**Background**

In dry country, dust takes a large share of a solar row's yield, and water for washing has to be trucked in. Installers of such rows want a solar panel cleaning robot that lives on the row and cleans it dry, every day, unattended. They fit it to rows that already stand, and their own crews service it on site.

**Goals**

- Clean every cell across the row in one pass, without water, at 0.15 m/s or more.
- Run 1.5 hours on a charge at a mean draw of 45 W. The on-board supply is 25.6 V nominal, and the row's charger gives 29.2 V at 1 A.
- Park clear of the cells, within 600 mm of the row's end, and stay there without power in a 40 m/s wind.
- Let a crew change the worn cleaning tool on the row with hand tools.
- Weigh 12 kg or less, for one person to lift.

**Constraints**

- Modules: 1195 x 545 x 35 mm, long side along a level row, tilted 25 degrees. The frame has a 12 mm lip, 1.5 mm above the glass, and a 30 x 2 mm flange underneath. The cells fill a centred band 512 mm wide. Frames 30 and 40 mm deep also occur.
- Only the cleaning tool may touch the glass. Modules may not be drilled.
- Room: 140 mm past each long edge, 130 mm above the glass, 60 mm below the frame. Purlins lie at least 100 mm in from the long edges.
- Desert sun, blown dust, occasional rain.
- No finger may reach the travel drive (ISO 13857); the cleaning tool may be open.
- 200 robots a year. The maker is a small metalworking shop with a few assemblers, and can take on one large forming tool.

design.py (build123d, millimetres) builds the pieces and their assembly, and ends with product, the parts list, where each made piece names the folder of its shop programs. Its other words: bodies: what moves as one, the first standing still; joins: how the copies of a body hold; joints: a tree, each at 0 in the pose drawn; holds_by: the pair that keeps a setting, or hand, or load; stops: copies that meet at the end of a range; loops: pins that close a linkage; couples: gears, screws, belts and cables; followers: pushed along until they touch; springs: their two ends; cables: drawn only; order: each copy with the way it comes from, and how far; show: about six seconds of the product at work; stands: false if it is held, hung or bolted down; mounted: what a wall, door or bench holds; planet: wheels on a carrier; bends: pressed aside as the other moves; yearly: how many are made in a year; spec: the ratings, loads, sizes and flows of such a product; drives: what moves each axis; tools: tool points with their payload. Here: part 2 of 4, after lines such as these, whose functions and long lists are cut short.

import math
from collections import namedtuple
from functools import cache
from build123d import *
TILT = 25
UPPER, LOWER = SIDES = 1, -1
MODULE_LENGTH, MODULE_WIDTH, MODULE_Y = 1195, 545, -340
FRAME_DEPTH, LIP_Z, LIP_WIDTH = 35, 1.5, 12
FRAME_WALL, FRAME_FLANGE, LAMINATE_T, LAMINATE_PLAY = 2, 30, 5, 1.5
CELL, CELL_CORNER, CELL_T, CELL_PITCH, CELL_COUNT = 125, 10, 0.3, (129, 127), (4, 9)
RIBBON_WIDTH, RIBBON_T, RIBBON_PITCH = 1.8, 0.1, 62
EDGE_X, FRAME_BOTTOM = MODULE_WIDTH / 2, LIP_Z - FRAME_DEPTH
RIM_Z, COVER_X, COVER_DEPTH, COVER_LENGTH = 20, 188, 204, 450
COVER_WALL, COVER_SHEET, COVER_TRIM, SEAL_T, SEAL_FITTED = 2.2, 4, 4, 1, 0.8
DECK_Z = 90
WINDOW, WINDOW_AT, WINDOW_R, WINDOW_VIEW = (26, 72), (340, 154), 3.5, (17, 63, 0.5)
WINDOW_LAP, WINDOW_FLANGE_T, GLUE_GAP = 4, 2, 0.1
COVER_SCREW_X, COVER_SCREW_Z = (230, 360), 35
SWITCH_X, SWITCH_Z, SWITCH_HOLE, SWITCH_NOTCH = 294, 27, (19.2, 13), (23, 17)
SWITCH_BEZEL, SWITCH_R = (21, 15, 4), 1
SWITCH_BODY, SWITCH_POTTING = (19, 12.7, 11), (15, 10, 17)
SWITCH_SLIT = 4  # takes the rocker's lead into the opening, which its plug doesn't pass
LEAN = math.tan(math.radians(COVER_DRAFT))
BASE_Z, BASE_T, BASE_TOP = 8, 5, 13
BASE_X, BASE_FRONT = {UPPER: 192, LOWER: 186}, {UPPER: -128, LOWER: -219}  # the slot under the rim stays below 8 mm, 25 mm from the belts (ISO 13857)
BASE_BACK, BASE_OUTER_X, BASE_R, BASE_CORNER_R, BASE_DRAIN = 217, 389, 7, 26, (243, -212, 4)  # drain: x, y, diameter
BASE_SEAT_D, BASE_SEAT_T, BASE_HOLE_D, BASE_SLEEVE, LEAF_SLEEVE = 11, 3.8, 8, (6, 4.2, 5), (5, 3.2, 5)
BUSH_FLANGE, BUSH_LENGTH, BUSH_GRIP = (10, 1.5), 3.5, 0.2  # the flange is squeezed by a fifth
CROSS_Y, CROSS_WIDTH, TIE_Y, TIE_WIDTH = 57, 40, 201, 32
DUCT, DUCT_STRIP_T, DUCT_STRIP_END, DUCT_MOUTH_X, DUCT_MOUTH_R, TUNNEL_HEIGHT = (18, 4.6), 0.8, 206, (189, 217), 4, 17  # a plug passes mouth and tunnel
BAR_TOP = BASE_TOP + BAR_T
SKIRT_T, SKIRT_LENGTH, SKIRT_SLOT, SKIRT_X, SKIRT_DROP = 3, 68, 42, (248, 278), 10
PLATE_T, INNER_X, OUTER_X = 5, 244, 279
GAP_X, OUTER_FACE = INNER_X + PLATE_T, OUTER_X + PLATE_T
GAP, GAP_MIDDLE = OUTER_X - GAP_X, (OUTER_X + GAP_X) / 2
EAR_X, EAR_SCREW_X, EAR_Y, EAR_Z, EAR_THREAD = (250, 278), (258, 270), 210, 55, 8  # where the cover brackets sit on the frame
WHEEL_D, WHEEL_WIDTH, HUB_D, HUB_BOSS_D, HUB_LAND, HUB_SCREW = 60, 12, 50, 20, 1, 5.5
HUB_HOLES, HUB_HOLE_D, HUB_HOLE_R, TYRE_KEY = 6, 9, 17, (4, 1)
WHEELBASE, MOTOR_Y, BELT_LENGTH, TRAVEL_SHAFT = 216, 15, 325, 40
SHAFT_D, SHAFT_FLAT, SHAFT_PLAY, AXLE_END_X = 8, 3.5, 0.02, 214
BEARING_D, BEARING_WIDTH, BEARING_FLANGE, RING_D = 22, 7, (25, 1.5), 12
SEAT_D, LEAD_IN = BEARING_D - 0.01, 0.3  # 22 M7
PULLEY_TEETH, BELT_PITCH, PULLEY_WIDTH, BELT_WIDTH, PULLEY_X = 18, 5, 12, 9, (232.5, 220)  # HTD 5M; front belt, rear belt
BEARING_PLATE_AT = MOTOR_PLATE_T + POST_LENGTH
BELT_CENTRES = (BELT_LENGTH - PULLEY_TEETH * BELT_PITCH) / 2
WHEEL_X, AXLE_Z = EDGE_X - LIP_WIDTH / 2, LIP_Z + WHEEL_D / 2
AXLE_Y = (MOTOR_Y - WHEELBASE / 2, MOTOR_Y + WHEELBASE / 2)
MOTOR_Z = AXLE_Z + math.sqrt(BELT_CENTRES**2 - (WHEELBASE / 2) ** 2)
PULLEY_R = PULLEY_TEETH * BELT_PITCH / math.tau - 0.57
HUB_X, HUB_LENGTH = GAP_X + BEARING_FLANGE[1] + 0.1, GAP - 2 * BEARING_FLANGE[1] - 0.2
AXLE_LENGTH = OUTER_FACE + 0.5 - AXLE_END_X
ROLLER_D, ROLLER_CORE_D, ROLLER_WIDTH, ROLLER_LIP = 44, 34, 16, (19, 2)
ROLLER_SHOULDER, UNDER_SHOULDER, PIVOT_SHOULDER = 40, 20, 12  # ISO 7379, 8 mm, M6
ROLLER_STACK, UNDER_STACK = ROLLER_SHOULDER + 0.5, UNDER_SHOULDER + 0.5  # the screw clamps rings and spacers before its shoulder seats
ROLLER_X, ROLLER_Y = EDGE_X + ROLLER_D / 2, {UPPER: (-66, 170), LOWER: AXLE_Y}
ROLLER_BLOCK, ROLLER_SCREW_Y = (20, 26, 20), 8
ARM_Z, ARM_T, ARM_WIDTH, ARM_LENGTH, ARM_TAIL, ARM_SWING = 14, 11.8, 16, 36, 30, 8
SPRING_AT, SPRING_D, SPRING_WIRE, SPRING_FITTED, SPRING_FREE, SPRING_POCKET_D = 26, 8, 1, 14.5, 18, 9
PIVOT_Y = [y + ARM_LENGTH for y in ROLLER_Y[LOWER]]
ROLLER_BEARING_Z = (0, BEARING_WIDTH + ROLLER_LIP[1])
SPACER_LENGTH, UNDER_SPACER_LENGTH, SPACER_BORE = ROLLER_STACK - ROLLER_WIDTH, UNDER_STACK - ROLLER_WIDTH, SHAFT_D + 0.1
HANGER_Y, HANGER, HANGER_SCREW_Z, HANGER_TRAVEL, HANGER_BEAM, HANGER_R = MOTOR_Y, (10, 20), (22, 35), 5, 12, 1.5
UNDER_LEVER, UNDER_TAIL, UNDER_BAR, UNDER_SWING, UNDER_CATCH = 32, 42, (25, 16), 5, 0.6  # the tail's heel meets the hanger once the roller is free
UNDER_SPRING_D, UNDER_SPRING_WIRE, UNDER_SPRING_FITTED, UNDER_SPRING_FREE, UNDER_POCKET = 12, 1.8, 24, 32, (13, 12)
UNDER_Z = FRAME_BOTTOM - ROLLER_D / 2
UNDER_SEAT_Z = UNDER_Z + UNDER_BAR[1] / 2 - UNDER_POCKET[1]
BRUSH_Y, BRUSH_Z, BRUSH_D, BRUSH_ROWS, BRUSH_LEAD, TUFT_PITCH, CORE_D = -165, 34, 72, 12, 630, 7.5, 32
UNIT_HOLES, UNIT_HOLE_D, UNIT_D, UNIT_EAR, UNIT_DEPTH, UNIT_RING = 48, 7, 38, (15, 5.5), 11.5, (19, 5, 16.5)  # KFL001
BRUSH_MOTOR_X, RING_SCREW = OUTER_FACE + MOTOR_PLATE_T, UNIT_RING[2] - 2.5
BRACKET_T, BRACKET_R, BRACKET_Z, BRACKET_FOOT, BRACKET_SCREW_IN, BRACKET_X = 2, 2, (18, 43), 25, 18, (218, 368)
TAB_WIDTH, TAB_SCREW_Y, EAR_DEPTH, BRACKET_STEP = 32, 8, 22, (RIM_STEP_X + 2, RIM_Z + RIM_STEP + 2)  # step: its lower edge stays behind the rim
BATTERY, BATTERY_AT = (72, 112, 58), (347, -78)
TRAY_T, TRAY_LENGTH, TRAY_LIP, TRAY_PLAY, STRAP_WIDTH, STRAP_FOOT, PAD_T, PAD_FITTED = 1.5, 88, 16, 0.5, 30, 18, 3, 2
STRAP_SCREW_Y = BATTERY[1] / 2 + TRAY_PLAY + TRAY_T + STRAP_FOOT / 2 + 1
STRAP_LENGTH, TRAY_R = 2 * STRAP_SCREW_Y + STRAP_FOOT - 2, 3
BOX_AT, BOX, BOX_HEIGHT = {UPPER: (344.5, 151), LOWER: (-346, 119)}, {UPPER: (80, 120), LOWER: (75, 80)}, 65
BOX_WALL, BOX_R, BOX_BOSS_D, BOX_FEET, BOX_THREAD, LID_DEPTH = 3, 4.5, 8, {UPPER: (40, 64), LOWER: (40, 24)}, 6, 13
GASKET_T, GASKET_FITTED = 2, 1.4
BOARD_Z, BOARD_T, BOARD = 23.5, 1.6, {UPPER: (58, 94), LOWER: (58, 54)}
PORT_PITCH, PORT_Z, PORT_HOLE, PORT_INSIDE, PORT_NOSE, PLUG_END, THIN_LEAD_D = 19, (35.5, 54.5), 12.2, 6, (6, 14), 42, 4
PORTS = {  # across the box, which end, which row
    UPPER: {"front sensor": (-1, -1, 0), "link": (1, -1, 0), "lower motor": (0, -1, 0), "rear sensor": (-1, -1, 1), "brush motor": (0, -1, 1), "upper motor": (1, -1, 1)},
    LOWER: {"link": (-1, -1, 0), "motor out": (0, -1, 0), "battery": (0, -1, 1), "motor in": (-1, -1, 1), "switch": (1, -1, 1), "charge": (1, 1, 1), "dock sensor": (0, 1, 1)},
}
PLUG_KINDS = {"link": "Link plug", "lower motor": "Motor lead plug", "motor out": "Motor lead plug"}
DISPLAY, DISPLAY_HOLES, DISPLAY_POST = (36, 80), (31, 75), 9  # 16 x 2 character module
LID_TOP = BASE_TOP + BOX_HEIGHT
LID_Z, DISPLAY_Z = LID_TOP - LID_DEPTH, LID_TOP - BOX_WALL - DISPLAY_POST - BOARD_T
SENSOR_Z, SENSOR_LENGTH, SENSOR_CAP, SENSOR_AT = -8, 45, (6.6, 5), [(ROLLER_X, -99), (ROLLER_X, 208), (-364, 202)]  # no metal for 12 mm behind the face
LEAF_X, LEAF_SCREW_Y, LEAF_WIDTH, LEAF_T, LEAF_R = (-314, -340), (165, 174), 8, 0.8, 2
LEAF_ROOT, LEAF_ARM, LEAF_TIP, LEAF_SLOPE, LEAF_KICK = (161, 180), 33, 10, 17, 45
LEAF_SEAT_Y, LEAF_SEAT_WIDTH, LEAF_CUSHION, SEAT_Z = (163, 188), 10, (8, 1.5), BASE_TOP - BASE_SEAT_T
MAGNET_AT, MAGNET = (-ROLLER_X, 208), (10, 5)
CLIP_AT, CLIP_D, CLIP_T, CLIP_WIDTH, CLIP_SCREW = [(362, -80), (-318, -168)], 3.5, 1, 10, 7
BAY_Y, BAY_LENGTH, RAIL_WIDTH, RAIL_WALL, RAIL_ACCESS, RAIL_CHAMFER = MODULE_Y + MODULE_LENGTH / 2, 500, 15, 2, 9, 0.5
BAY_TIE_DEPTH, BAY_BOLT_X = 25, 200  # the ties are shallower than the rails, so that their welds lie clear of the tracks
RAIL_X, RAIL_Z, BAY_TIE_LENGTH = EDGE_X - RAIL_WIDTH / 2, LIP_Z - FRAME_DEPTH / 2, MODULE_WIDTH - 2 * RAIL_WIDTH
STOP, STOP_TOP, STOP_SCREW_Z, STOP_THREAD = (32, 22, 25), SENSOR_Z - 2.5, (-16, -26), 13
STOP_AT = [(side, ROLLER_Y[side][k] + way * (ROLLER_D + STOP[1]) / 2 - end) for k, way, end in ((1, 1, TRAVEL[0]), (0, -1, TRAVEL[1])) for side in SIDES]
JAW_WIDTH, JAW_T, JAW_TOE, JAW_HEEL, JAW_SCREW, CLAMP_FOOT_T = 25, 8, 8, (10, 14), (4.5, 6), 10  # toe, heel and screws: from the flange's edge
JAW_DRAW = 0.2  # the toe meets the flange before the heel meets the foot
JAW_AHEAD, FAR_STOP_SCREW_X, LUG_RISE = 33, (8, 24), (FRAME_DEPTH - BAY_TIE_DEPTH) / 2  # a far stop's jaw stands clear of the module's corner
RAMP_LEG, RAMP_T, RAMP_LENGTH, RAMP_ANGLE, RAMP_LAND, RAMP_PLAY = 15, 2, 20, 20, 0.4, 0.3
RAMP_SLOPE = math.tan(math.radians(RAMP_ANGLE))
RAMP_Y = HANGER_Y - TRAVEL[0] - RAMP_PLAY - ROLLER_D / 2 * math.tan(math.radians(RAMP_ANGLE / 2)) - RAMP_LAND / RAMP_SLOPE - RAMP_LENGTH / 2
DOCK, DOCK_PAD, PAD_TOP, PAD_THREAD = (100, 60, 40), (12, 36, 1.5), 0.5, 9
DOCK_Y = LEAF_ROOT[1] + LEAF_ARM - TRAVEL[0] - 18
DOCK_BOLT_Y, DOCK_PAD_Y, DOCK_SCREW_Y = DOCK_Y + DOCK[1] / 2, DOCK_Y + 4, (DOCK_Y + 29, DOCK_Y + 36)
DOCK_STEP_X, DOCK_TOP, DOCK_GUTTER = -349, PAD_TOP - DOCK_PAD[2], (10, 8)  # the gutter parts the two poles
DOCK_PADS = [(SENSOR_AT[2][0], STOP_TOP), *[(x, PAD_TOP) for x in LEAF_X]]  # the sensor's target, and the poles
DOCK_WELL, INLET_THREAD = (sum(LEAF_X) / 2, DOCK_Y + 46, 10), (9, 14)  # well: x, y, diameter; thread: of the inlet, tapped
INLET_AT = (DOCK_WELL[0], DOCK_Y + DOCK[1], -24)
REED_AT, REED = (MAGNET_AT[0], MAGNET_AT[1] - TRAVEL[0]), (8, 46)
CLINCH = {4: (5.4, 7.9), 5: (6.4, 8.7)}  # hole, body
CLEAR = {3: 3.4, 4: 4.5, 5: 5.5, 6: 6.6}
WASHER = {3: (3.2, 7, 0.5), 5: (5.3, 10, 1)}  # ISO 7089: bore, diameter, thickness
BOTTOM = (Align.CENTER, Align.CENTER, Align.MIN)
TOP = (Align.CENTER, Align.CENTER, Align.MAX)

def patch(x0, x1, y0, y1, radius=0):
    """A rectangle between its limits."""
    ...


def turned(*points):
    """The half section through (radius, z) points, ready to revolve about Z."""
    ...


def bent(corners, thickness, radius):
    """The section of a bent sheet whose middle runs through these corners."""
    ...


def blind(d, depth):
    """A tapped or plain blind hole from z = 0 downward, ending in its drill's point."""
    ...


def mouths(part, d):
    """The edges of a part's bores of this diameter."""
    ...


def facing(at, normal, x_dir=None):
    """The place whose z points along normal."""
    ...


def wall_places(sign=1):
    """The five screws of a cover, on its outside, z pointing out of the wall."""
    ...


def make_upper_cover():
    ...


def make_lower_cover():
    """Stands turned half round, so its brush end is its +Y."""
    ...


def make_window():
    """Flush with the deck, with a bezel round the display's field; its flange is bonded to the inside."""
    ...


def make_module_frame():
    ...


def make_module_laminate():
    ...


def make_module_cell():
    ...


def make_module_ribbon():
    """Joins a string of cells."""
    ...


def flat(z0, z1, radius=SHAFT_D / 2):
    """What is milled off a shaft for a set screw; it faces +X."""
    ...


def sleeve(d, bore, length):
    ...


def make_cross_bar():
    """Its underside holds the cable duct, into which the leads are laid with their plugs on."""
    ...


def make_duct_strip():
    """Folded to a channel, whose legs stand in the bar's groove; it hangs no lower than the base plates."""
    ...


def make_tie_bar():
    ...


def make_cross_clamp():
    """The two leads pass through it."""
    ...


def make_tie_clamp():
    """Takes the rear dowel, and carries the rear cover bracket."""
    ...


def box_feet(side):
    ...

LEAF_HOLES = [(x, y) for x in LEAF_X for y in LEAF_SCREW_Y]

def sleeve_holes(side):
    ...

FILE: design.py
def base_plate(side):
    """The clear floor of a housing, drawn in the robot's X and Y."""
    with BuildPart() as plate:
        with BuildSketch() as outline:
            add(patch(side * BASE_X[side], side * BASE_OUTER_X, BASE_FRONT[side], BASE_BACK))
            if side == LOWER:
                add(patch(0, -OUTER_FACE - UNIT_DEPTH - 2, BRUSH_Y - BRUSH_D / 2 - 1, BRUSH_Y + BRUSH_D / 2 + 1), mode=Mode.SUBTRACT)
            fillet([v for v in outline.vertices() if abs(v.X) < BASE_OUTER_X - 1], BASE_R)
            fillet([v for v in outline.vertices() if abs(v.X) > BASE_OUTER_X - 1], BASE_CORNER_R)
            add(patch(0, side * (DUCT_STRIP_END + 3), CROSS_Y - DUCT[0] / 2 - 0.5, CROSS_Y + DUCT[0] / 2 + 0.5, 2), mode=Mode.SUBTRACT)
            with Locations(*[(side * WHEEL_X, y) for y in AXLE_Y]):
                RectangleRounded(WHEEL_WIDTH + 4, WHEEL_D - 6, 3, mode=Mode.SUBTRACT)
            with Locations((side * (OUTER_FACE + HANGER[0] / 2), HANGER_Y)):
                RectangleRounded(HANGER[0] + 4, HANGER[1] + 4, 3, mode=Mode.SUBTRACT)
            with Locations(*sleeve_holes(side)):
                Circle(BASE_HOLE_D / 2, mode=Mode.SUBTRACT)
            with Locations(*[at for at in SENSOR_AT if at[0] * side > 0]):
                Circle(4.2, mode=Mode.SUBTRACT)
            if side == UPPER:
                with Locations(*[(ROLLER_X, y) for y in ROLLER_Y[side]]):
                    Circle(RING_D / 2 + 1, mode=Mode.SUBTRACT)
            else:
                with Locations(*[(-ROLLER_X - 1.25, y) for y in ROLLER_Y[side]]):
                    SlotCenterToCenter(7.5, RING_D + 2, mode=Mode.SUBTRACT)
                with Locations(*[(-ROLLER_X, y) for y in PIVOT_Y]):
                    Circle(7.5, mode=Mode.SUBTRACT)
                with Locations(*LEAF_HOLES):
                    Circle(LEAF_SLEEVE[0] / 2 + 0.1, mode=Mode.SUBTRACT)
                with Locations(MAGNET_AT):
                    Circle(MAGNET[0] / 2 + GLUE_GAP, mode=Mode.SUBTRACT)
                with Locations((-BASE_DRAIN[0], BASE_DRAIN[1])):
                    Circle(BASE_DRAIN[2] / 2, mode=Mode.SUBTRACT)
        extrude(amount=BASE_T)
        with BuildSketch():
            with Locations(*sleeve_holes(side)):
                Circle(BASE_SEAT_D / 2)
            if side == LOWER:
                with Locations(*[(x, sum(LEAF_SEAT_Y) / 2) for x in LEAF_X]):
                    SlotCenterToCenter(LEAF_SEAT_Y[1] - LEAF_SEAT_Y[0], LEAF_SEAT_WIDTH, rotation=90)
        extrude(amount=BASE_T - BASE_SEAT_T, mode=Mode.SUBTRACT)
    return plate.part


def make_base_bush():
    """Pushed into a base plate from below, it grips both plate and sleeve; z = 0 is its seat."""
    bore, barrel, flange = (BASE_SLEEVE[0] - BUSH_GRIP) / 2, (BASE_HOLE_D + BUSH_GRIP) / 2, BUSH_FLANGE[0] / 2
    with BuildPart() as bush:
        revolve(turned((bore, -BUSH_FLANGE[1]), (flange, -BUSH_FLANGE[1]), (flange, 0), (barrel, 0), (barrel, BUSH_LENGTH), (bore, BUSH_LENGTH)), Axis.Z)
    return bush.part


def make_upper_base_plate():
    return base_plate(UPPER)


def make_lower_base_plate():
    return base_plate(LOWER)


def make_skirt_plate():
    """Cemented under a base plate round a wheel, whose middle is x = 0."""
    with BuildPart() as plate:
        with BuildSketch():
            add(patch(SKIRT_X[0] - WHEEL_X, SKIRT_X[1] - WHEEL_X, -SKIRT_LENGTH / 2, SKIRT_LENGTH / 2))
            RectangleRounded(WHEEL_WIDTH + 4, SKIRT_SLOT, 3, mode=Mode.SUBTRACT)
        extrude(amount=-SKIRT_T)
    return plate.part


def make_skirt_strip():
    """Stands along the skirt plate's outer edge, and hangs beside the module's frame."""
    with BuildPart() as strip:
        with Locations((SKIRT_X[1] - WHEEL_X, 0, 0)):
            Box(SKIRT_T, SKIRT_LENGTH, BASE_Z - LIP_Z + SKIRT_DROP, align=(Align.MIN, Align.CENTER, Align.MAX))
    return strip.part


def on_wall(z):
    """The middle of a sheet that lies on the inside of the cover's wall: outward from the rim, and upward."""
    return -(z - RIM_Z) * LEAN - (COVER_WALL + BRACKET_T / 2) * math.hypot(1, LEAN), z


def bracket_corners():
    """The middle of a cover bracket's sheet: the tip of its ear, corner, lower edge."""
    ear = EAR_Z + BRACKET_T / 2
    return [(-EAR_DEPTH, ear), on_wall(ear), on_wall(BRACKET_Z[0])]


def tab_corners():
    foot = BASE_TOP + BRACKET_T / 2
    return [(-BRACKET_FOOT, foot), on_wall(foot), on_wall(BRACKET_Z[1])]


def bracket_wall(x, z, depth=0):
    """A place on a bracket's wall, behind the spot of the cover's outside that lies z high."""
    return facing((x, -(z - RIM_Z) * LEAN, z), (0, 1, LEAN)) * Pos(0, 0, -COVER_WALL - depth)


def bracket(hand, switch=False):
    """A strip that leans with the cover's wall, and hangs by its ear on the metal frame; x runs along the wall, and y = 0 is the cover's rim."""
    span, ear = (sorted(hand * x for x in xs) for xs in (BRACKET_X, EAR_X))
    with BuildPart() as part:
        with BuildSketch(Plane.YZ.offset(span[0])):
            add(bent(bracket_corners(), BRACKET_T, BRACKET_R))
        extrude(amount=span[1] - span[0])
        with BuildSketch(Plane.XY.offset(BRACKET_Z[1])):
            add([patch(a, b, -2 * EAR_DEPTH, 0) for a, b in zip(span, ear)])
        extrude(amount=EAR_Z, mode=Mode.SUBTRACT)
        with BuildSketch():
            add(patch(0, hand * BRACKET_STEP[0], -EAR_DEPTH, 0))
        extrude(amount=BRACKET_STEP[1], mode=Mode.SUBTRACT)
        with Locations(*[bracket_wall(hand * x, COVER_SCREW_Z) for x in COVER_SCREW_X]):
            Cylinder(CLINCH[4][0] / 2, 4 * BRACKET_T, mode=Mode.SUBTRACT)
        with Locations(*[(hand * x, EAR_Y - COVER_LENGTH / 2, EAR_Z) for x in EAR_SCREW_X]):
            Cylinder(CLEAR[4] / 2, 4 * BRACKET_T, mode=Mode.SUBTRACT)
        if switch:
            with Locations(bracket_wall(hand * SWITCH_X, SWITCH_Z)):
                Box(*SWITCH_HOLE, 4 * BRACKET_T, mode=Mode.SUBTRACT)
            with Locations(bracket_wall(hand * SWITCH_X, BRACKET_Z[0])):
                Box(SWITCH_SLIT, SWITCH_HOLE[1], 4 * BRACKET_T, mode=Mode.SUBTRACT)
    return part.part


def make_cover_bracket():
    return bracket(-1)


def make_switch_bracket():
    """The other hand of the cover bracket, with the opening of a 19 x 13 rocker switch, and a slit for its lead."""
    return bracket(1, switch=True)


def make_cover_tab():
    """Holds the cover's outer wall, beside the end of the cross bar."""
    with BuildPart() as tab:
        with BuildSketch(Plane.YZ):
            add(bent(tab_corners(), BRACKET_T, BRACKET_R))
        extrude(amount=TAB_WIDTH / 2, both=True)
        with Locations(bracket_wall(0, COVER_SCREW_Z), *[Pos(s * TAB_SCREW_Y, -BRACKET_SCREW_IN, BASE_TOP) for s in SIDES]):
            Cylinder(CLINCH[4][0] / 2, 4 * BRACKET_T, mode=Mode.SUBTRACT)
    return tab.part


# ---------------------------------------------------------------- wheels and belts


def rim_profile():
    """The wheel hub's rim from inboard to outboard, with the groove that keys the tyre."""
    middle, r = WHEEL_X - HUB_X, HUB_D / 2
    half = [(r, WHEEL_WIDTH / 2), (r, TYRE_KEY[0] / 2), (r - TYRE_KEY[1], TYRE_KEY[0] / 2)]
    return [*[(x, middle - z) for x, z in half], *[(x, middle + z) for x, z in half[::-1]]]


def hub_profile():
    """A land at each end bears on a bearing's inner ring."""
    rim, land, boss = rim_profile(), RING_D / 2, HUB_BOSS_D / 2
    return [(0, 0), (land, 0), (land, HUB_LAND), (boss, HUB_LAND), (boss, rim[0][1]), *rim, (land, rim[-1][1]), (land, HUB_LENGTH), (0, HUB_LENGTH)]


def make_wheel_hub():
    with BuildPart() as hub:
        revolve(turned(*hub_profile()), Axis.Z)
        Hole(SHAFT_D / 2)
        chamfer(mouths(hub, SHAFT_D), LEAD_IN)
        with PolarLocations(HUB_HOLE_R, HUB_HOLES, 180 / HUB_HOLES):
            Hole(HUB_HOLE_D / 2)
        with Locations(facing((0, 0, HUB_SCREW), (1, 0, 0))):
            Cylinder(2, HUB_BOSS_D / 2 + 1, align=BOTTOM, mode=Mode.SUBTRACT)
    return hub.part


def tyre(seat, d):
    with BuildPart() as ring:
        z0, z1 = seat[0][1], seat[-1][1]
        revolve(turned(*seat, (d / 2, z1), (d / 2, z0)), Axis.Z)
        fillet([e for e in ring.edges().filter_by(GeomType.CIRCLE) if e.radius > d / 2 - 0.1], 1.5)
    return ring.part


def make_wheel_tyre():
    return tyre(rim_profile(), WHEEL_D)


AXLE_FLATS = [(0, PULLEY_X[0] + PULLEY_WIDTH / 2 - AXLE_END_X - 1), (HUB_X + HUB_SCREW - AXLE_END_X - 3.5, HUB_X + HUB_SCREW - AXLE_END_X + 3.5)]


def make_axle():
    with BuildPart() as axle:
        Cylinder((SHAFT_D - SHAFT_PLAY) / 2, AXLE_LENGTH, align=BOTTOM)
        chamfer(axle.edges().filter_by(GeomType.CIRCLE), 0.5)
        add([flat(*span) for span in AXLE_FLATS], mode=Mode.SUBTRACT)
    return axle.part


def make_inner_ring():
    return sleeve(12.5, SHAFT_D, BEARING_WIDTH)


def make_outer_ring(flanged=False):
    """608, or F608 with its flange at z = 0."""
    with BuildPart() as ring:
        add(sleeve(BEARING_D, 13.1, BEARING_WIDTH))
        if flanged:
            add(sleeve(BEARING_FLANGE[0], 13.1, BEARING_FLANGE[1]))
    return ring.part


def make_wheel_pulley():
    with BuildPart() as pulley:
        with BuildSketch():
            Circle(PULLEY_R)
            with PolarLocations(PULLEY_R - 0.55, PULLEY_TEETH):
                Circle(1.55, mode=Mode.SUBTRACT)
        extrude(amount=PULLEY_WIDTH / 2, both=True)
        Hole(SHAFT_D / 2)
        with Locations(facing((0, 0, 0), (1, 0, 0))):
            Cylinder(2, PULLEY_R + 1, align=BOTTOM, mode=Mode.SUBTRACT)
    return pulley.part


def make_pulley():
    """The motor's pulley; its flanges guide the belt."""
    with BuildPart() as pulley:
        add(make_wheel_pulley())
        with Locations(*[(0, 0, s * (PULLEY_WIDTH - 1) / 2) for s in SIDES]):
            Cylinder(PULLEY_R + 2.25, 1)
        Hole(SHAFT_D / 2)
    return pulley.part


def make_belt():
    """325-5M-9; the teeth that lie in the pulleys are left out."""
    with BuildPart() as belt:
        with BuildSketch():
            SlotCenterToCenter(BELT_CENTRES, 2 * (PULLEY_R + 1.7))
            SlotCenterToCenter(BELT_CENTRES, 2 * PULLEY_R, mode=Mode.SUBTRACT)
            with GridLocations(BELT_PITCH, 2 * (PULLEY_R - 0.3), int(BELT_CENTRES / BELT_PITCH) - 3, 2):
                Circle(1.5)
        extrude(amount=BELT_WIDTH / 2, both=True)
    return belt.part


# ---------------------------------------------------------------- guide rollers


def roller_seat():
    r = ROLLER_CORE_D / 2
    return [(r, 1), (r, ROLLER_WIDTH - 1)]


def make_roller_core():
    """Its lip is caught between two 608 bearings."""
    with BuildPart() as core:
        Cylinder(ROLLER_CORE_D / 2, ROLLER_WIDTH, align=BOTTOM)
        Hole(ROLLER_LIP[0] / 2)
        with Locations(*[(0, 0, z) for z in ROLLER_BEARING_Z]):
            Cylinder(SEAT_D / 2, BEARING_WIDTH, align=BOTTOM, mode=Mode.SUBTRACT)
        chamfer([edge for edge in mouths(core, SEAT_D) if abs(edge.center().Z - ROLLER_WIDTH / 2) > BEARING_WIDTH], LEAD_IN)
    return core.part


def make_bearing_spacer():
    return sleeve(RING_D, SPACER_BORE, ROLLER_LIP[1])


def make_roller_tyre():
    return tyre(roller_seat(), ROLLER_D)


def make_roller_spacer():
    return sleeve(RING_D, SPACER_BORE, SPACER_LENGTH)


def make_under_spacer():
    return sleeve(RING_D, SPACER_BORE, UNDER_SPACER_LENGTH)


def make_roller_block():
    with BuildPart() as block:
        Box(*ROLLER_BLOCK, align=BOTTOM)
        with Locations((ROLLER_X - OUTER_FACE - ROLLER_BLOCK[0] / 2, 0)):
            Hole(3)
        with Locations(*[(0, s * ROLLER_SCREW_Y, ROLLER_BLOCK[2] / 2) for s in SIDES]):
            Cylinder(2, ROLLER_BLOCK[0], rotation=(0, 90, 0), mode=Mode.SUBTRACT)
    return block.part


def make_roller_arm():
    """Pivots at its origin. The spring pushes its tail off the side plate, and so its roller onto the module; the tail is also its stop."""
    gap = ROLLER_X - OUTER_FACE
    crank = math.radians(ARM_SWING) - math.asin((gap - ARM_WIDTH / 2) / ARM_TAIL)
    with BuildPart() as arm:
        with BuildSketch():
            for end in ((0, -ARM_LENGTH), (-ARM_TAIL * math.sin(crank), ARM_TAIL * math.cos(crank))):
                SlotCenterPoint((end[0] / 2, end[1] / 2), end, ARM_WIDTH)
        extrude(amount=ARM_T)
        Hole(SHAFT_D / 2)
        chamfer(mouths(arm, SHAFT_D), LEAD_IN)
        with Locations((0, -ARM_LENGTH)):
            Hole(3)
        with Locations(facing((gap, SPRING_AT, ARM_T / 2), (1, 0, 0))):
            Cylinder(SPRING_POCKET_D / 2, SPRING_FITTED, align=TOP, mode=Mode.SUBTRACT)
    return arm.part


def make_arm_spring():
    return sleeve(SPRING_D, SPRING_D - 2 * SPRING_WIRE, SPRING_FITTED)


def make_hanger():
    """Carries the under arm, and is slotted for frames of 30 to 40 mm. Its x runs along the row from the roller, and its y is the robot's Z."""
    half, lug, spring = HANGER[1] / 2, UNDER_LEVER, 2 * UNDER_LEVER
    seat, notch, swing = UNDER_SEAT_Z + UNDER_SPRING_FITTED, UNDER_POCKET[0] / 2, math.radians(UNDER_SWING)
    nose = UNDER_Z + UNDER_TAIL * math.sin(swing) + UNDER_BAR[1] / 2 * math.cos(swing)
    top, beam, foot, end = HANGER_SCREW_Z[1] + HANGER_TRAVEL + 8, seat + HANGER_BEAM, UNDER_Z - half, lug + UNDER_TAIL + 4
    with BuildPart() as hanger:
        with BuildSketch() as outline:
            Polygon((-half, top), (-half, beam), (half, seat - 3), (lug - half, foot + half), (lug - half, foot), (lug + half, foot), (lug + half, UNDER_Z - 2), (lug + half - 3, UNDER_Z + half), (lug + half - 3, seat - 3),
                    (spring - notch, seat - 3), (spring - notch, seat), (spring + notch, seat), (spring + notch, nose), (end, nose), (end, beam - 3), (half + 8, beam), (half, beam + 8), (half, top), align=None)
            fillet([v for v in outline.vertices() if v.Y > beam - 4 or v.X < lug], HANGER_R)
            with Locations((0, sum(HANGER_SCREW_Z) / 2)):
                SlotOverall(HANGER_SCREW_Z[1] - HANGER_SCREW_Z[0] + 2 * HANGER_TRAVEL + 5, CLEAR[5], rotation=90, mode=Mode.SUBTRACT)
            with Locations((lug, UNDER_Z)):
                Circle(3, mode=Mode.SUBTRACT)
        extrude(amount=HANGER[0])
    return hanger.part


UNDER_HEEL = HANGER[1] / 2 + UNDER_CATCH


def make_under_arm():
    """Pivots about X on the hanger's face. Its tail reaches under the hanger, so that spring and roller tilt it opposite ways."""
    with BuildPart() as arm:
        with BuildSketch():
            add(patch(-PIVOT_SHOULDER, ARM_T - PIVOT_SHOULDER, -UNDER_LEVER - UNDER_BAR[1] / 2, UNDER_HEEL))
            add(patch(-PIVOT_SHOULDER, UNDER_BAR[0] - PIVOT_SHOULDER, UNDER_HEEL, UNDER_TAIL))
        extrude(amount=UNDER_BAR[1] / 2, both=True)
        for y, d in ((0, SHAFT_D), (-UNDER_LEVER, 6)):
            with Locations((0, y, 0)):
                Cylinder(d / 2, 2 * UNDER_BAR[0], rotation=(0, 90, 0), mode=Mode.SUBTRACT)
        with Locations((HANGER[0] / 2, UNDER_LEVER, UNDER_BAR[1] / 2)):
            Cylinder(UNDER_POCKET[0] / 2, UNDER_POCKET[1], align=TOP, mode=Mode.SUBTRACT)
    return arm.part


def make_under_spring():
    return sleeve(UNDER_SPRING_D, UNDER_SPRING_D - 2 * UNDER_SPRING_WIRE, UNDER_SPRING_FITTED)


# ---------------------------------------------------------------- battery, boxes, sensors


def make_battery():
    with BuildPart() as pack:
        Box(*BATTERY, align=BOTTOM)
        fillet(pack.edges().filter_by(Axis.X), 10)
        fillet([edge for end in pack.faces().filter_by(Axis.X) for edge in end.edges()], 2)
    return pack.part


def tray_corners():
    half = BATTERY[0] / 2 + TRAY_PLAY + TRAY_T / 2
    return [(-half, TRAY_LIP), (-half, TRAY_T / 2), (half, TRAY_T / 2), (half, TRAY_LIP)]


def make_battery_tray():
    with BuildPart() as tray:
        with BuildSketch(Plane.XZ):
            add(bent(tray_corners(), TRAY_T, TRAY_T))
        extrude(amount=TRAY_LENGTH / 2, both=True)
        with BuildSketch():
            RectangleRounded(STRAP_WIDTH, STRAP_LENGTH, TRAY_R)
        extrude(amount=TRAY_T)
        with GridLocations(0, 2 * STRAP_SCREW_Y, 1, 2):
            Hole(CLEAR[4] / 2)
    return tray.part


def strap_corners():
    leg, top = BATTERY[1] / 2 + TRAY_PLAY + TRAY_T / 2, BATTERY[2] + PAD_FITTED + TRAY_T / 2
    half = [(STRAP_LENGTH / 2, TRAY_T / 2), (leg, TRAY_T / 2), (leg, top)]
    return [*[(-y, z) for y, z in half], *half[::-1]]


def make_battery_strap():
    with BuildPart() as strap:
        with BuildSketch(Plane.YZ):
            add(bent(strap_corners(), TRAY_T, TRAY_T))
        extrude(amount=STRAP_WIDTH / 2, both=True)
        with GridLocations(0, 2 * STRAP_SCREW_Y, 1, 2):
            Hole(CLEAR[4] / 2)
    return strap.part


def make_battery_pad():
    with BuildPart() as pad:
        with BuildSketch():
            RectangleRounded(STRAP_WIDTH - 2, BATTERY[1] - 24, 3)
        extrude(amount=PAD_T)
    return pad.part


def port_places(side):
    """On the outside of a box's end walls, z pointing out."""
    return [facing((k * PORT_PITCH, end * BOX[side][1] / 2, PORT_Z[row]), (0, end, 0)) for k, end, row in PORTS[side].values()]


def lid_holes(side):
    return [(a * (BOX[side][0] / 2 - BOX_R), b * (BOX[side][1] / 2 - BOX_R)) for a in SIDES for b in SIDES]


def board_holes(side):
    return [(a * (BOARD[side][0] / 2 - 4.5), b * (BOARD[side][1] / 2 - 4.5)) for a in SIDES for b in SIDES]


DISPLAY_SCREWS = [(WINDOW_AT[0] - BOX_AT[UPPER][0] + a * DISPLAY_HOLES[0] / 2, WINDOW_AT[1] - BOX_AT[UPPER][1] + b * DISPLAY_HOLES[1] / 2) for a in SIDES for b in SIDES]


def box_room(side, wall=BOX_WALL):
    """The inside of a box in plan; the lid's screws stand in the corners, outside the seal."""
    with BuildSketch() as room:
        Rectangle(*[size - 2 * wall for size in BOX[side]])
        with Locations(*lid_holes(side)):
            Circle(BOX_R + wall - BOX_WALL + 0.5, mode=Mode.SUBTRACT)
    return room.sketch


def box_half(side, floor, rim):
    """A tub or a lid; its z is the robot's."""
    inside = floor + math.copysign(BOX_WALL, rim - floor)
    with BuildPart() as part:
        with BuildSketch(Plane.XY.offset(floor)):
            RectangleRounded(*BOX[side], BOX_R)
        extrude(amount=rim - floor)
        with BuildSketch(Plane.XY.offset(inside)):
            add(box_room(side))
        extrude(amount=rim - inside, mode=Mode.SUBTRACT)
    return part.part


def box(side):
    """A stock enclosure with threaded inserts, ordered with the holes for its connectors."""
    floor = BASE_TOP + BOX_WALL
    with BuildPart() as part:
        add(box_half(side, BASE_TOP, LID_Z))
        with Locations(*[(*at, floor) for at in box_feet(side)]):
            Cylinder(BOX_BOSS_D / 2, BOX_THREAD - 1, align=BOTTOM)
        with Locations(*[(*at, floor) for at in board_holes(side)]):
            Cylinder(BOX_BOSS_D / 2 - 0.5, BOARD_Z - floor, align=BOTTOM)
        with Locations(*[(*at, BASE_TOP) for at in box_feet(side)]):
            Cylinder(2, BOX_THREAD, align=BOTTOM, mode=Mode.SUBTRACT)
        with Locations(*[(*at, BOARD_Z) for at in board_holes(side)]):
            Cylinder(1.5, BOX_THREAD, align=TOP, mode=Mode.SUBTRACT)
        with Locations(*[(*at, LID_Z) for at in lid_holes(side)]):
            Cylinder(1.5, BOX_THREAD + 2, align=TOP, mode=Mode.SUBTRACT)
        with Locations(*port_places(side)):
            Cylinder(PORT_HOLE / 2, 3 * BOX_WALL, mode=Mode.SUBTRACT)
    return part.part


def lid(side, holes=()):
    """Its groove holds the seal."""
    with BuildPart() as part:
        add(box_half(side, LID_TOP, LID_Z))
        with BuildSketch(Plane.XY.offset(LID_Z)):
            add(seal_band(side, 0.2))
        extrude(amount=GASKET_FITTED, mode=Mode.SUBTRACT)
        with Locations(*lid_holes(side), *holes):
            Hole(CLEAR[3] / 2)
    return part.part


def seal_band(side, play=0):
    with BuildSketch() as band:
        add(box_room(side, BOX_WALL - 2.1 - play))
        add(box_room(side, BOX_WALL - 0.7 + play), mode=Mode.SUBTRACT)
    return band.sketch


def gasket(side):
    with BuildPart() as part:
        extrude(seal_band(side), amount=GASKET_T)
    return part.part


def board(side):
    with BuildPart() as part:
        with BuildSketch():
            RectangleRounded(*BOARD[side], 2)
            with Locations(*board_holes(side)):
                Circle(1.6, mode=Mode.SUBTRACT)
        extrude(amount=BOARD_T)
    return part.part

def make_control_box():
    return box(UPPER)


def make_power_box():
    return box(LOWER)


def make_control_lid():
    """The display hangs under it."""
    return lid(UPPER, DISPLAY_SCREWS)


def make_power_lid():
    return lid(LOWER)


def make_control_gasket():
    return gasket(UPPER)


def make_power_gasket():
    return gasket(LOWER)


def make_controller_board():
    return board(UPPER)


def make_power_board():
    return board(LOWER)


def make_display():
    with BuildPart() as display:
        Box(*DISPLAY, BOARD_T, align=BOTTOM)
        Box(24, 68, BOARD_T + 7, align=BOTTOM)
        with Locations((-6, 8, 0)):
            Box(19, 42, 6, align=TOP)
        with GridLocations(*DISPLAY_HOLES, 2, 2):
            Hole(1.6)
    return display.part


def make_post(d, flats, length):
    """A hexagon spacer, tapped from both ends."""
    with BuildPart() as post:
        with BuildSketch():
            RegularPolygon(flats / 2, 6, major_radius=False)
        extrude(amount=length)
        Hole(d / 2)
    return post.part


def make_panel_socket():
    """M12, put in from inside with its leads and their board plug; z = 0 is the outside of the wall."""
    with BuildPart() as socket:
        revolve(turned((0, -BOX_WALL - PORT_INSIDE), (5, -BOX_WALL - PORT_INSIDE), (5, -BOX_WALL - 3), (8, -BOX_WALL - 3), (8, -BOX_WALL), (6, -BOX_WALL), (6, PORT_NOSE[1]), (0, PORT_NOSE[1])), Axis.Z)
    return socket.part


def make_plug(lead):
    """Moulded on its lead, whose cores run on to the contacts; its coupling nut screws onto the socket."""
    (mouth, floor), bore = PORT_NOSE, lead / 2 + 0.05
    with BuildPart() as plug:
        revolve(turned((6, mouth), (7.25, mouth), (7.25, floor + 4), (6.5, floor + 4), (6.5, PLUG_END - 10), (lead / 2 + 1.5, PLUG_END), (bore, PLUG_END), (bore, floor), (6, floor)), Axis.Z)
    return plug.part


def make_cable_clip():
    """A P-clip; its cable runs along Y over the origin."""
    r = CLIP_D / 2 + CLIP_T
    with BuildPart() as clip:
        with BuildSketch(Plane.XZ):
            add(patch(0, CLIP_SCREW + 5, 0, 2 * CLIP_T))
            with Locations((0, r)):
                Circle(r)
                Circle(CLIP_D / 2, mode=Mode.SUBTRACT)
        extrude(amount=CLIP_WIDTH / 2, both=True)
        with Locations((CLIP_SCREW, 0)):
            Hole(CLEAR[4] / 2)
    return clip.part


def make_rocker_switch():
    """Sealed under its rocker, and potted round its lead; z = 0 is the back of its bezel, which stands proud of the cover."""
    *bezel, top = SWITCH_BEZEL
    with BuildPart() as switch:
        with BuildSketch():
            RectangleRounded(*bezel, SWITCH_R)
        extrude(amount=top)
        chamfer(switch.edges().group_by(Axis.Z)[-1], 0.5)
        Box(*SWITCH_BODY, align=TOP)
        Box(*SWITCH_POTTING, align=TOP)
        with BuildSketch(Plane.XZ):
            Polygon((-8.3, top), (8.3, top), (8.3, top + 0.6), (0, top + 1.1), (-8.3, top + 3.1), align=None)
        extrude(amount=5, both=True)
    return switch.part


def make_rocker_gasket():
    with BuildPart() as seal:
        with BuildSketch():
            RectangleRounded(*SWITCH_BEZEL[:2], SWITCH_R)
            Rectangle(*SWITCH_BODY[:2], mode=Mode.SUBTRACT)
        extrude(amount=-SEAL_T)
    return seal.part


def make_sensor():
    with BuildPart() as sensor:
        revolve(turned((0, 0), (SENSOR_CAP[0] / 2, 0), (SENSOR_CAP[0] / 2, SENSOR_CAP[1]), (4, SENSOR_CAP[1]), (4, SENSOR_LENGTH), (0, SENSOR_LENGTH)), Axis.Z)
    return sensor.part


# ---------------------------------------------------------------- charging contacts, parking bay, dock and end stops


def leaf_corners():
    """The middle of the leaf in the robot's Y and Z: root, knee, nose, tip."""
    z, down, up = SEAT_Z - LEAF_T / 2, math.radians(LEAF_SLOPE), math.radians(LEAF_KICK - LEAF_SLOPE)
    nose = (LEAF_ROOT[1] + LEAF_ARM, z - LEAF_ARM * math.tan(down))
    return [(LEAF_ROOT[0], z), (LEAF_ROOT[1], z), nose, (nose[0] + LEAF_TIP * math.cos(up), nose[1] + LEAF_TIP * math.sin(up))]


def make_contact_leaf():
    with BuildPart() as leaf:
        with BuildSketch(Plane.YZ):
            add(bent(leaf_corners(), LEAF_T, LEAF_R))
        extrude(amount=LEAF_WIDTH / 2, both=True)
        with Locations(*[(0, y) for y in LEAF_SCREW_Y]):
            Hole(CLEAR[3] / 2)
    return leaf.part


def make_end_stop():
    """Bolted to the side of a rail, which is its x = 0; its z is the robot's."""
    with BuildPart() as stop:
        with Locations((STOP[0] / 2, 0, STOP_TOP)):
            Box(*STOP, align=TOP)
        with Locations(*[facing((0, 0, z), (-1, 0, 0)) for z in STOP_SCREW_Z]):
            add(blind(5, STOP_THREAD), mode=Mode.SUBTRACT)
    return stop.part


def make_far_stop():
    """Stands on its foot, against the side of the module's frame, which is its x = 0; its z is the robot's."""
    with BuildPart() as stop:
        with Locations((STOP[0] / 2, 0, STOP_TOP)):
            Box(*STOP[:2], STOP_TOP - FRAME_BOTTOM, align=TOP)
        with Locations(*[facing((x, 0, FRAME_BOTTOM), (0, 0, -1)) for x in FAR_STOP_SCREW_X]):
            add(blind(5, STOP_THREAD), mode=Mode.SUBTRACT)
    return stop.part


def jaw_holes(along=0):
    """From the outside of the module's frame, and along it."""
    return [(-FRAME_FLANGE - JAW_SCREW[0], along + s * JAW_SCREW[1]) for s in SIDES]


def make_clamp_jaw():
    """The screws pinch the module's flange between its toe and the foot under it, and its heel keeps it from tipping; x = 0 is the outside of the frame."""
    edge, (step, back) = -FRAME_FLANGE, JAW_HEEL
    with BuildPart() as jaw:
        with BuildSketch(Plane.XY.offset(JAW_DRAW)):
            add(patch(edge - back, edge + JAW_TOE, -JAW_WIDTH / 2, JAW_WIDTH / 2))
        extrude(amount=FRAME_WALL + JAW_T - JAW_DRAW)
        with BuildSketch():
            add(patch(edge - step, 0, -JAW_WIDTH, JAW_WIDTH))
        extrude(amount=FRAME_WALL, mode=Mode.SUBTRACT)
        with Locations(*jaw_holes()):
            Hole(2.5)
    return jaw.part


def make_stop_foot():
    """Reaches from a far stop to its jaw; turned over, it serves the other side. A blow on the stop presses that against the frame."""
    half, heel, toe = STOP[1] / 2, -FRAME_FLANGE - JAW_HEEL[1] - 1, JAW_TOE - FRAME_FLANGE + 2
    near, far = JAW_AHEAD - JAW_WIDTH / 2, JAW_AHEAD + JAW_WIDTH / 2
    with BuildPart() as foot:
        with BuildSketch() as outline:
            Polygon((STOP[0], -half), (STOP[0], half), (FAR_STOP_SCREW_X[0], half), (toe, far), (heel, far), (heel, near), (toe - half, near), (0, -half), align=None)
            fillet(outline.vertices(), HANGER_R)
            with Locations(*jaw_holes(JAW_AHEAD), *[(x, 0) for x in FAR_STOP_SCREW_X]):
                Circle(CLEAR[5] / 2, mode=Mode.SUBTRACT)
        extrude(amount=CLAMP_FOOT_T)
    return foot.part


def make_bay_lug():
    """Welded under the front tie, it reaches under the module's flange, and brings the rails level with the frame; x = 0 is the outside of the frame."""
    with BuildPart() as lug:
        with BuildSketch():
            add(patch(-FRAME_FLANGE - JAW_HEEL[1] - 1, RAIL_WIDTH, -JAW_WIDTH / 2, JAW_WIDTH / 2))
        extrude(amount=-CLAMP_FOOT_T)
        with BuildSketch():
            add(patch(0, RAIL_WIDTH, -JAW_WIDTH / 2, JAW_WIDTH / 2))
        extrude(amount=LUG_RISE)
        with Locations(*jaw_holes()):
            Hole(CLEAR[5] / 2)
    return lug.part


def ramp_line():
    """The track over a parking ramp, along the row and below the rail."""
    end, crest = RAMP_LENGTH / 2, RAMP_LENGTH / 2 - (RAMP_T - RAMP_LAND) / RAMP_SLOPE
    return [(-end, -RAMP_LAND), (-crest, -RAMP_T), (crest, -RAMP_T), (end, -RAMP_LAND)]


def make_parking_ramp():
    """A piece of angle round a rail's inner lower corner, which is its origin; the leg under the rail is bevelled at both ends."""
    top = RAMP_LEG - RAMP_T
    with BuildPart() as ramp:
        with BuildSketch(Plane.YZ.offset(-RAMP_T)):
            Polygon(*ramp_line(), (RAMP_LENGTH / 2, top), (-RAMP_LENGTH / 2, top), align=None)
        extrude(amount=RAMP_LEG)
        Box(RAMP_LEG, RAMP_LENGTH, RAMP_LEG, align=(Align.MIN, Align.CENTER, Align.MIN), mode=Mode.SUBTRACT)
    return ramp.part


RAIL_HOLES = {UPPER: [STOP_AT[0][1]], LOWER: [STOP_AT[1][1], DOCK_BOLT_Y]}


def bay_tube(length, depth, holes, side=UPPER):
    """Rectangular tube along Y from 0, whose z is the robot's. The screws' heads pass one wall and bear on the other."""
    with BuildPart() as tube:
        with BuildSketch(Plane.XZ):
            with Locations((0, RAIL_Z)):
                Rectangle(RAIL_WIDTH, depth)
                Rectangle(RAIL_WIDTH - 2 * RAIL_WALL, depth - 2 * RAIL_WALL, mode=Mode.SUBTRACT)
        extrude(amount=-length)
        with Locations(*[facing((0, *at), (side, 0, 0)) for at in holes]):
            Cylinder(CLEAR[5] / 2, RAIL_WIDTH, align=BOTTOM, mode=Mode.SUBTRACT)
            Cylinder(RAIL_ACCESS / 2, RAIL_WIDTH, align=TOP, mode=Mode.SUBTRACT)
    return tube.part


def rail_holes(side):
    return [(y - BAY_Y, z) for y in RAIL_HOLES[side] for z in STOP_SCREW_Z]


def bay_tie_holes():
    return [(BAY_TIE_LENGTH / 2 + side * BAY_BOLT_X, RAIL_Z) for side in SIDES]


def rail(side):
    """Its sawn ends and the mouths of its access holes lie open to the hand, and are chamfered."""
    with BuildPart() as tube:
        add(bay_tube(BAY_LENGTH, FRAME_DEPTH, rail_holes(side), side))
        chamfer(tube.faces().filter_by(Plane.XZ).edges(), RAIL_CHAMFER)
        chamfer([edge for edge in mouths(tube, RAIL_ACCESS) if abs(edge.center().X) > RAIL_WIDTH / 2 - LEAD_IN], LEAD_IN)
    return tube.part


def make_upper_rail():
    return rail(UPPER)


def make_lower_rail():
    return rail(LOWER)


def make_bay_tie():
    """The front one carries the two lugs, and the rear one is bolted to the row's rack."""
    return bay_tube(BAY_TIE_LENGTH, BAY_TIE_DEPTH, bay_tie_holes())


def make_dock():
    """Carries the two charging pads, their reed switch and the dock sensor's target; drawn in the robot's frame."""
    back = DOCK_Y + DOCK[1]
    with BuildPart() as dock:
        with BuildSketch(Plane.XY.offset(DOCK_TOP)):
            add(patch(-EDGE_X - DOCK[0], -EDGE_X, DOCK_Y, back))
        extrude(amount=-DOCK[2])
        for x0, x1, floor in ((-EDGE_X - DOCK[0], DOCK_STEP_X, STOP_TOP - DOCK_PAD[2]), (DOCK_WELL[0] - DOCK_GUTTER[0] / 2, DOCK_WELL[0] + DOCK_GUTTER[0] / 2, DOCK_TOP - DOCK_GUTTER[1])):
            with BuildSketch(Plane.XY.offset(floor)):
                add(patch(x0, x1, DOCK_Y, back))
            extrude(amount=DOCK[2], mode=Mode.SUBTRACT)
        with Locations(*[facing((-EDGE_X, DOCK_BOLT_Y, z), (1, 0, 0)) for z in STOP_SCREW_Z]):
            add(blind(5, STOP_THREAD), mode=Mode.SUBTRACT)
        with Locations(*[(x, y, top - DOCK_PAD[2]) for x, top in DOCK_PADS for y in DOCK_SCREW_Y]):
            add(blind(3, PAD_THREAD), mode=Mode.SUBTRACT)
        with Locations(facing(INLET_AT, (0, 1, 0))):
            add(blind(16, INLET_THREAD[1]), mode=Mode.SUBTRACT)  # M16 x 1.5
        # The inlet's leads come up through the well, and rain drains out of it.
        with Locations(DOCK_WELL[:2]):
            Hole(DOCK_WELL[2] / 2)
        with Locations(REED_AT):
            Hole(REED[0] / 2)  # M8
    return dock.part


def make_barrel(d, length, edge=0):
    with BuildPart() as barrel:
        Cylinder(d / 2, length, align=BOTTOM)
        if edge:
            chamfer(barrel.edges().filter_by(GeomType.CIRCLE), edge)
    return barrel.part


def make_charger_inlet():
    with BuildPart() as inlet:
        revolve(turned((0, -INLET_THREAD[0]), (8, -INLET_THREAD[0]), (8, 0), (6, 0), (6, 15), (4.8, 15), (4.8, 6), (0, 6)), Axis.Z)
        with BuildSketch():
            RegularPolygon(10, 6, major_radius=False)
        extrude(amount=4)
    return inlet.part


def make_dock_pad():
    with BuildPart() as pad:
        with BuildSketch():
            add(patch(-DOCK_PAD[0] / 2, DOCK_PAD[0] / 2, DOCK_PAD_Y, DOCK_PAD_Y + DOCK_PAD[1], 2))
            with Locations(*[(0, y) for y in DOCK_SCREW_Y]):
                Circle(CLEAR[3] / 2, mode=Mode.SUBTRACT)
        extrude(amount=DOCK_PAD[2])
    return pad.part


# ---------------------------------------------------------------- fasteners


def screw(section, key, top, depth):
    with BuildPart() as part:
        revolve(section, Axis.Z)
        with BuildSketch(Plane.XY.offset(top)):
            RegularPolygon(key / 2, 6, major_radius=False)
        extrude(amount=-depth, mode=Mode.SUBTRACT)
    return part.part


def tip(d, length):
    return [(0, -length), (0.38 * d, -length), (d / 2, 0.12 * d - length)]


@cache
def make_button_screw(d, length):
    head, height = 0.95 * d, 0.55 * d
    with BuildSketch(Plane.XZ) as half:
        with BuildLine():
            Polyline((0.4 * d, height), (0, height), *tip(d, length), (d / 2, 0), (head, 0), (head, 0.08 * d))
            RadiusArc((0.4 * d, height), (head, 0.08 * d), 0.9 * d)
        make_face()
    return screw(half.sketch, {3: 2, 4: 2.5, 5: 3}[d], height, 0.33 * d)


@cache
def make_flanged_screw(length):
    """ISO 7380-2, M4."""
    with BuildPart() as part:
        add(make_button_screw(4, length))
        Cylinder(4.7, 0.8, align=BOTTOM)
    return part.part


@cache
def make_cap_screw(d, length):
    head, key = 0.85 * d, 0.8 * d
    return screw(turned(*tip(d, length), (d / 2, 0), (head, 0), (head, 0.9 * d), (head - 0.08 * d, d), (0, d)), key, d, 0.55 * d)


def make_countersunk_screw(length):
    return screw(turned(*tip(4, length), (2, -2.48), (4.48, 0), (0, 0)), 2.5, 0, 1.7)


@cache
def make_set_screw(d, length):
    return screw(turned(*tip(d, length), (d / 2, 0), (0, 0)), d / 2, 0, min(0.58 * d, length / 2))


def make_shoulder_screw(length):
    r = (SHAFT_D - 0.03) / 2
    return screw(turned(*tip(6, length + 11), (3, -length), (r, -length), (r, 0), (6.5, 0), (6.5, 5), (6, 5.5), (0, 5.5)), 4, 5.5, 3.3)


def make_nut(d, flats, height, collar=0):
    with BuildPart() as nut:
        with BuildSketch():
            RegularPolygon(flats / 2, 6, major_radius=False)
        extrude(amount=height)
        if collar:
            Cylinder(0.47 * flats, height + collar, align=BOTTOM)
        Hole(d / 2)
    return nut.part


def make_clinch_nut(d):
    shank, body = (size / 2 for size in CLINCH[d])
    with BuildPart() as nut:
        revolve(turned((d / 2, -0.9), (shank, -0.9), (shank, 0), (body, 0), (body, 2), (d / 2, 2)), Axis.Z)
    return nut.part


def make_sealing_washer(d):
    return sleeve(2 * d, d, SEAL_T)


def make_washer(d):
    bore, outside, thickness = WASHER[d]
    return sleeve(outside, bore, thickness)


# ---------------------------------------------------------------- places, in the robot's frame; upper carriage first

HEIGHT = (EDGE_X + DOCK[0]) * math.sin(math.radians(TILT)) + (DOCK[2] - DOCK_TOP) * math.cos(math.radians(TILT))  # the dock is the lowest piece
ROBOT = Pos(0, 0, HEIGHT) * Rot(0, -TILT, 0)
FLIP = Rot(180, 0, 0)


def outward(side, x, y, z):
    """z points away from the middle of the module, and x out of the glass."""
    return facing((side * x, y, z), (side, 0, 0), (0, 0, 1))


def inward(side, x, y, z):
    return outward(side, x, y, z) * FLIP


def from_below(x, y, z=BASE_Z):
    return Pos(x, y, z) * FLIP


def plate_at(side, x):
    return facing((min(side * x, side * (x + PLATE_T)), 0, 0), (1, 0, 0), (0, 1, 0))


def on_flat(place, z, length, radius=SHAFT_FLAT):
    """A set screw whose tip bears on the shaft."""
    return place * facing((radius + length, 0, z), (1, 0, 0))


def half_turn(side):
    return Rot(0, 0, 90 - 90 * side)


def in_box(side, x=0, y=0, z=0):
    return Pos(*BOX_AT[side], 0) * Pos(x, y, z)


WHEELS = [(side, y) for side in SIDES for y in AXLE_Y]
SKIRTS = [Pos(side * WHEEL_X, y, BASE_Z) * half_turn(side) for side, y in WHEELS]
HUBS = [outward(side, HUB_X, y, AXLE_Z) for side, y in WHEELS]
WHEEL_BEARINGS = [place for side, y in WHEELS for place in (inward(side, GAP_X + BEARING_FLANGE[1], y, AXLE_Z), outward(side, OUTER_X - BEARING_FLANGE[1], y, AXLE_Z))]
PULLEYS = [*[outward(side, x, y, AXLE_Z) for side in SIDES for x, y in zip(PULLEY_X, AXLE_Y)], *[outward(side, x, MOTOR_Y, MOTOR_Z) for side in SIDES for x in PULLEY_X]]
BELTS = [facing((side * x, (y + MOTOR_Y) / 2, (AXLE_Z + MOTOR_Z) / 2), (1, 0, 0), (0, MOTOR_Y - y, MOTOR_Z - AXLE_Z)) for side in SIDES for x, y in zip(PULLEY_X, AXLE_Y)]
MOTORS = [inward(side, INNER_X, MOTOR_Y, MOTOR_Z) for side in SIDES]
SIDE_ROLLERS = [Pos(side * ROLLER_X, y, z - ROLLER_STACK) for side, z in ((UPPER, BASE_TOP), (LOWER, ARM_Z)) for y in ROLLER_Y[side]]
UNDER_ROLLERS = [outward(side, OUTER_FACE - PIVOT_SHOULDER - UNDER_STACK, HANGER_Y, UNDER_Z) for side in SIDES]
ROLLERS = SIDE_ROLLERS + UNDER_ROLLERS
ARMS = [Pos(-ROLLER_X, y, ARM_Z) for y in PIVOT_Y]
SPRINGS = [outward(LOWER, OUTER_FACE, y + SPRING_AT, ARM_Z + ARM_T / 2) for y in PIVOT_Y]
HANGERS = [Pos(side * OUTER_FACE, HANGER_Y, 0) * half_turn(side) for side in SIDES]
UNDER_ARMS = [hanger * Pos(0, UNDER_LEVER, UNDER_Z) for hanger in HANGERS]
UNDER_PIVOTS = [arm * facing((-PIVOT_SHOULDER, 0, 0), (-1, 0, 0)) for arm in UNDER_ARMS]
UNDER_SPRINGS = [hanger * Pos(HANGER[0] / 2, 2 * UNDER_LEVER, UNDER_SEAT_Z) for hanger in HANGERS]
BRUSH, UNIT = outward(UPPER, 0, BRUSH_Y, BRUSH_Z), outward(LOWER, OUTER_FACE, BRUSH_Y, BRUSH_Z)
BRUSH_MOTOR_FACE = inward(UPPER, BRUSH_MOTOR_X, BRUSH_Y, BRUSH_Z)
FAR_END, BRUSH_END = Pos(0, COVER_LENGTH / 2, 0), Pos(0, -COVER_LENGTH / 2, 0) * Rot(0, 0, 180)
STRAP = Pos(-BATTERY_AT[0], BATTERY_AT[1], BASE_TOP + TRAY_T)
PORT_AT = {(side, name): in_box(side) * place for side in SIDES for name, place in zip(PORTS[side], port_places(side))}
MODULE = Pos(0, MODULE_Y, 0)
SWITCH = BRUSH_END * bracket_wall(SWITCH_X, SWITCH_Z) * Pos(0, 0, SEAL_FITTED)
PLUGS = {kind: [port for port in PORT_AT if PLUG_KINDS.get(port[1], "Plug") == kind] for kind in ("Plug", "Link plug", "Motor lead plug")}
OUTBOARD_BEARINGS = [motor * Pos(0, 0, BEARING_PLATE_AT - BEARING_FLANGE[1]) for motor in MOTORS]
STOPS = [Pos(side * EDGE_X, y, 0) * half_turn(side) for side, y in STOP_AT]
STOP_FEET = [Pos(side * EDGE_X, y, FRAME_BOTTOM - CLAMP_FOOT_T * (side == UPPER)) * Rot(0, 90 - 90 * side, 0) for side, y in STOP_AT[2:]]
LUGS = [Pos(side * BAY_BOLT_X, BAY_Y, FRAME_BOTTOM) * Rot(0, 0, 90) for side in SIDES]
JAWS = [*LUGS, *[Pos(side * EDGE_X, y + JAW_AHEAD, FRAME_BOTTOM) * half_turn(side) for side, y in STOP_AT[2:]]]

if __name__ == "__main__":
    def each(piece, places):
        return [ROBOT * place * piece for place in places]

    assembly = Compound(children=[
        ROBOT * MODULE * make_module_frame(),  # Module frame-1
        ROBOT * MODULE * make_module_laminate(),  # Module laminate-1
        *each(make_module_cell(), [MODULE * at for at in GridLocations(*CELL_PITCH, *CELL_COUNT)]),  # Module cell
        *each(make_module_ribbon(), [MODULE * at * Pos(s * RIBBON_PITCH / 2, 0, 0) for at in GridLocations(CELL_PITCH[0], 0, CELL_COUNT[0], 1) for s in SIDES]),  # Module ribbon
        ROBOT * Pos(RAIL_X, BAY_Y, 0) * make_upper_rail(),  # Upper rail-1
        ROBOT * Pos(-RAIL_X, BAY_Y, 0) * make_lower_rail(),  # Lower rail-1
        *each(make_bay_tie(), [Pos(0, BAY_Y + BAY_LENGTH / 2, 0) * half_turn(end) * Pos(-BAY_TIE_LENGTH / 2, (RAIL_WIDTH - BAY_LENGTH) / 2, 0) * Rot(0, 0, -90) for end in SIDES]),  # Bay tie
        *each(make_bay_lug(), LUGS),  # Bay lug
        *each(make_parking_ramp(), [Pos(side * (EDGE_X - RAIL_WIDTH), RAMP_Y, FRAME_BOTTOM) * half_turn(side) for side in SIDES]),  # Parking ramp
        *each(make_clamp_jaw(), JAWS),  # Clamp jaw
        *each(make_cap_screw(5, 20), [jaw * from_below(*at, -CLAMP_FOOT_T) for jaw in JAWS for at in jaw_holes()]),  # Jaw screw
        *each(make_end_stop(), STOPS[:2]),  # End stop
        *each(make_far_stop(), STOPS[2:]),  # Far stop
        *each(make_stop_foot(), STOP_FEET),  # Stop foot
        *each(make_cap_screw(5, 14), [inward(side, EDGE_X - RAIL_WALL, y, z) for side, y in (*STOP_AT[:2], (LOWER, DOCK_BOLT_Y)) for z in STOP_SCREW_Z]),  # Rail screw
        *each(make_cap_screw(5, 20), [stop * from_below(x, 0, FRAME_BOTTOM - CLAMP_FOOT_T) for stop in STOPS[2:] for x in FAR_STOP_SCREW_X]),  # Stop screw
        ROBOT * make_dock(),  # Dock-1
        *each(make_dock_pad(), [Pos(x, 0, top - DOCK_PAD[2]) for x, top in DOCK_PADS]),  # Dock pad
        *each(make_button_screw(3, 8), [Pos(x, y, top) for x, top in DOCK_PADS for y in DOCK_SCREW_Y]),  # Pad screw
        ROBOT * facing(INLET_AT, (0, 1, 0)) * make_charger_inlet(),  # Charger inlet-1
        ROBOT * Pos(*REED_AT, DOCK_TOP - REED[1]) * make_barrel(*REED),  # Reed switch-1
        ROBOT * from_below(*REED_AT, DOCK_TOP - DOCK[2]) * make_nut(8, 13, 4),  # Reed nut-1

        ROBOT * make_upper_cover(),  # Upper cover-1
        ROBOT * half_turn(LOWER) * make_lower_cover(),  # Lower cover-1
        ROBOT * Pos(*WINDOW_AT, DECK_Z - COVER_WALL - GLUE_GAP) * make_window(),  # Window-1
        *each(make_sealing_washer(4), [at for side in SIDES for at in wall_places(side)]),  # Cover washer
        *each(make_button_screw(4, 8), [at * Pos(0, 0, SEAL_FITTED) for side in SIDES for at in wall_places(side)]),  # Cover screw

        ROBOT * Pos(0, CROSS_Y, BASE_TOP) * make_cross_bar(),  # Cross bar-1
        ROBOT * Pos(0, CROSS_Y, BASE_TOP) * make_duct_strip(),  # Duct strip-1
        ROBOT * Pos(0, TIE_Y, BASE_TOP) * make_tie_bar(),  # Tie bar-1
        *each(make_cross_clamp(), [Pos(side * GAP_MIDDLE, CROSS_Y, BAR_TOP) for side in SIDES]),  # Cross clamp
        *each(make_tie_clamp(), [Pos(side * GAP_MIDDLE, TIE_Y, BAR_TOP) for side in SIDES]),  # Tie clamp
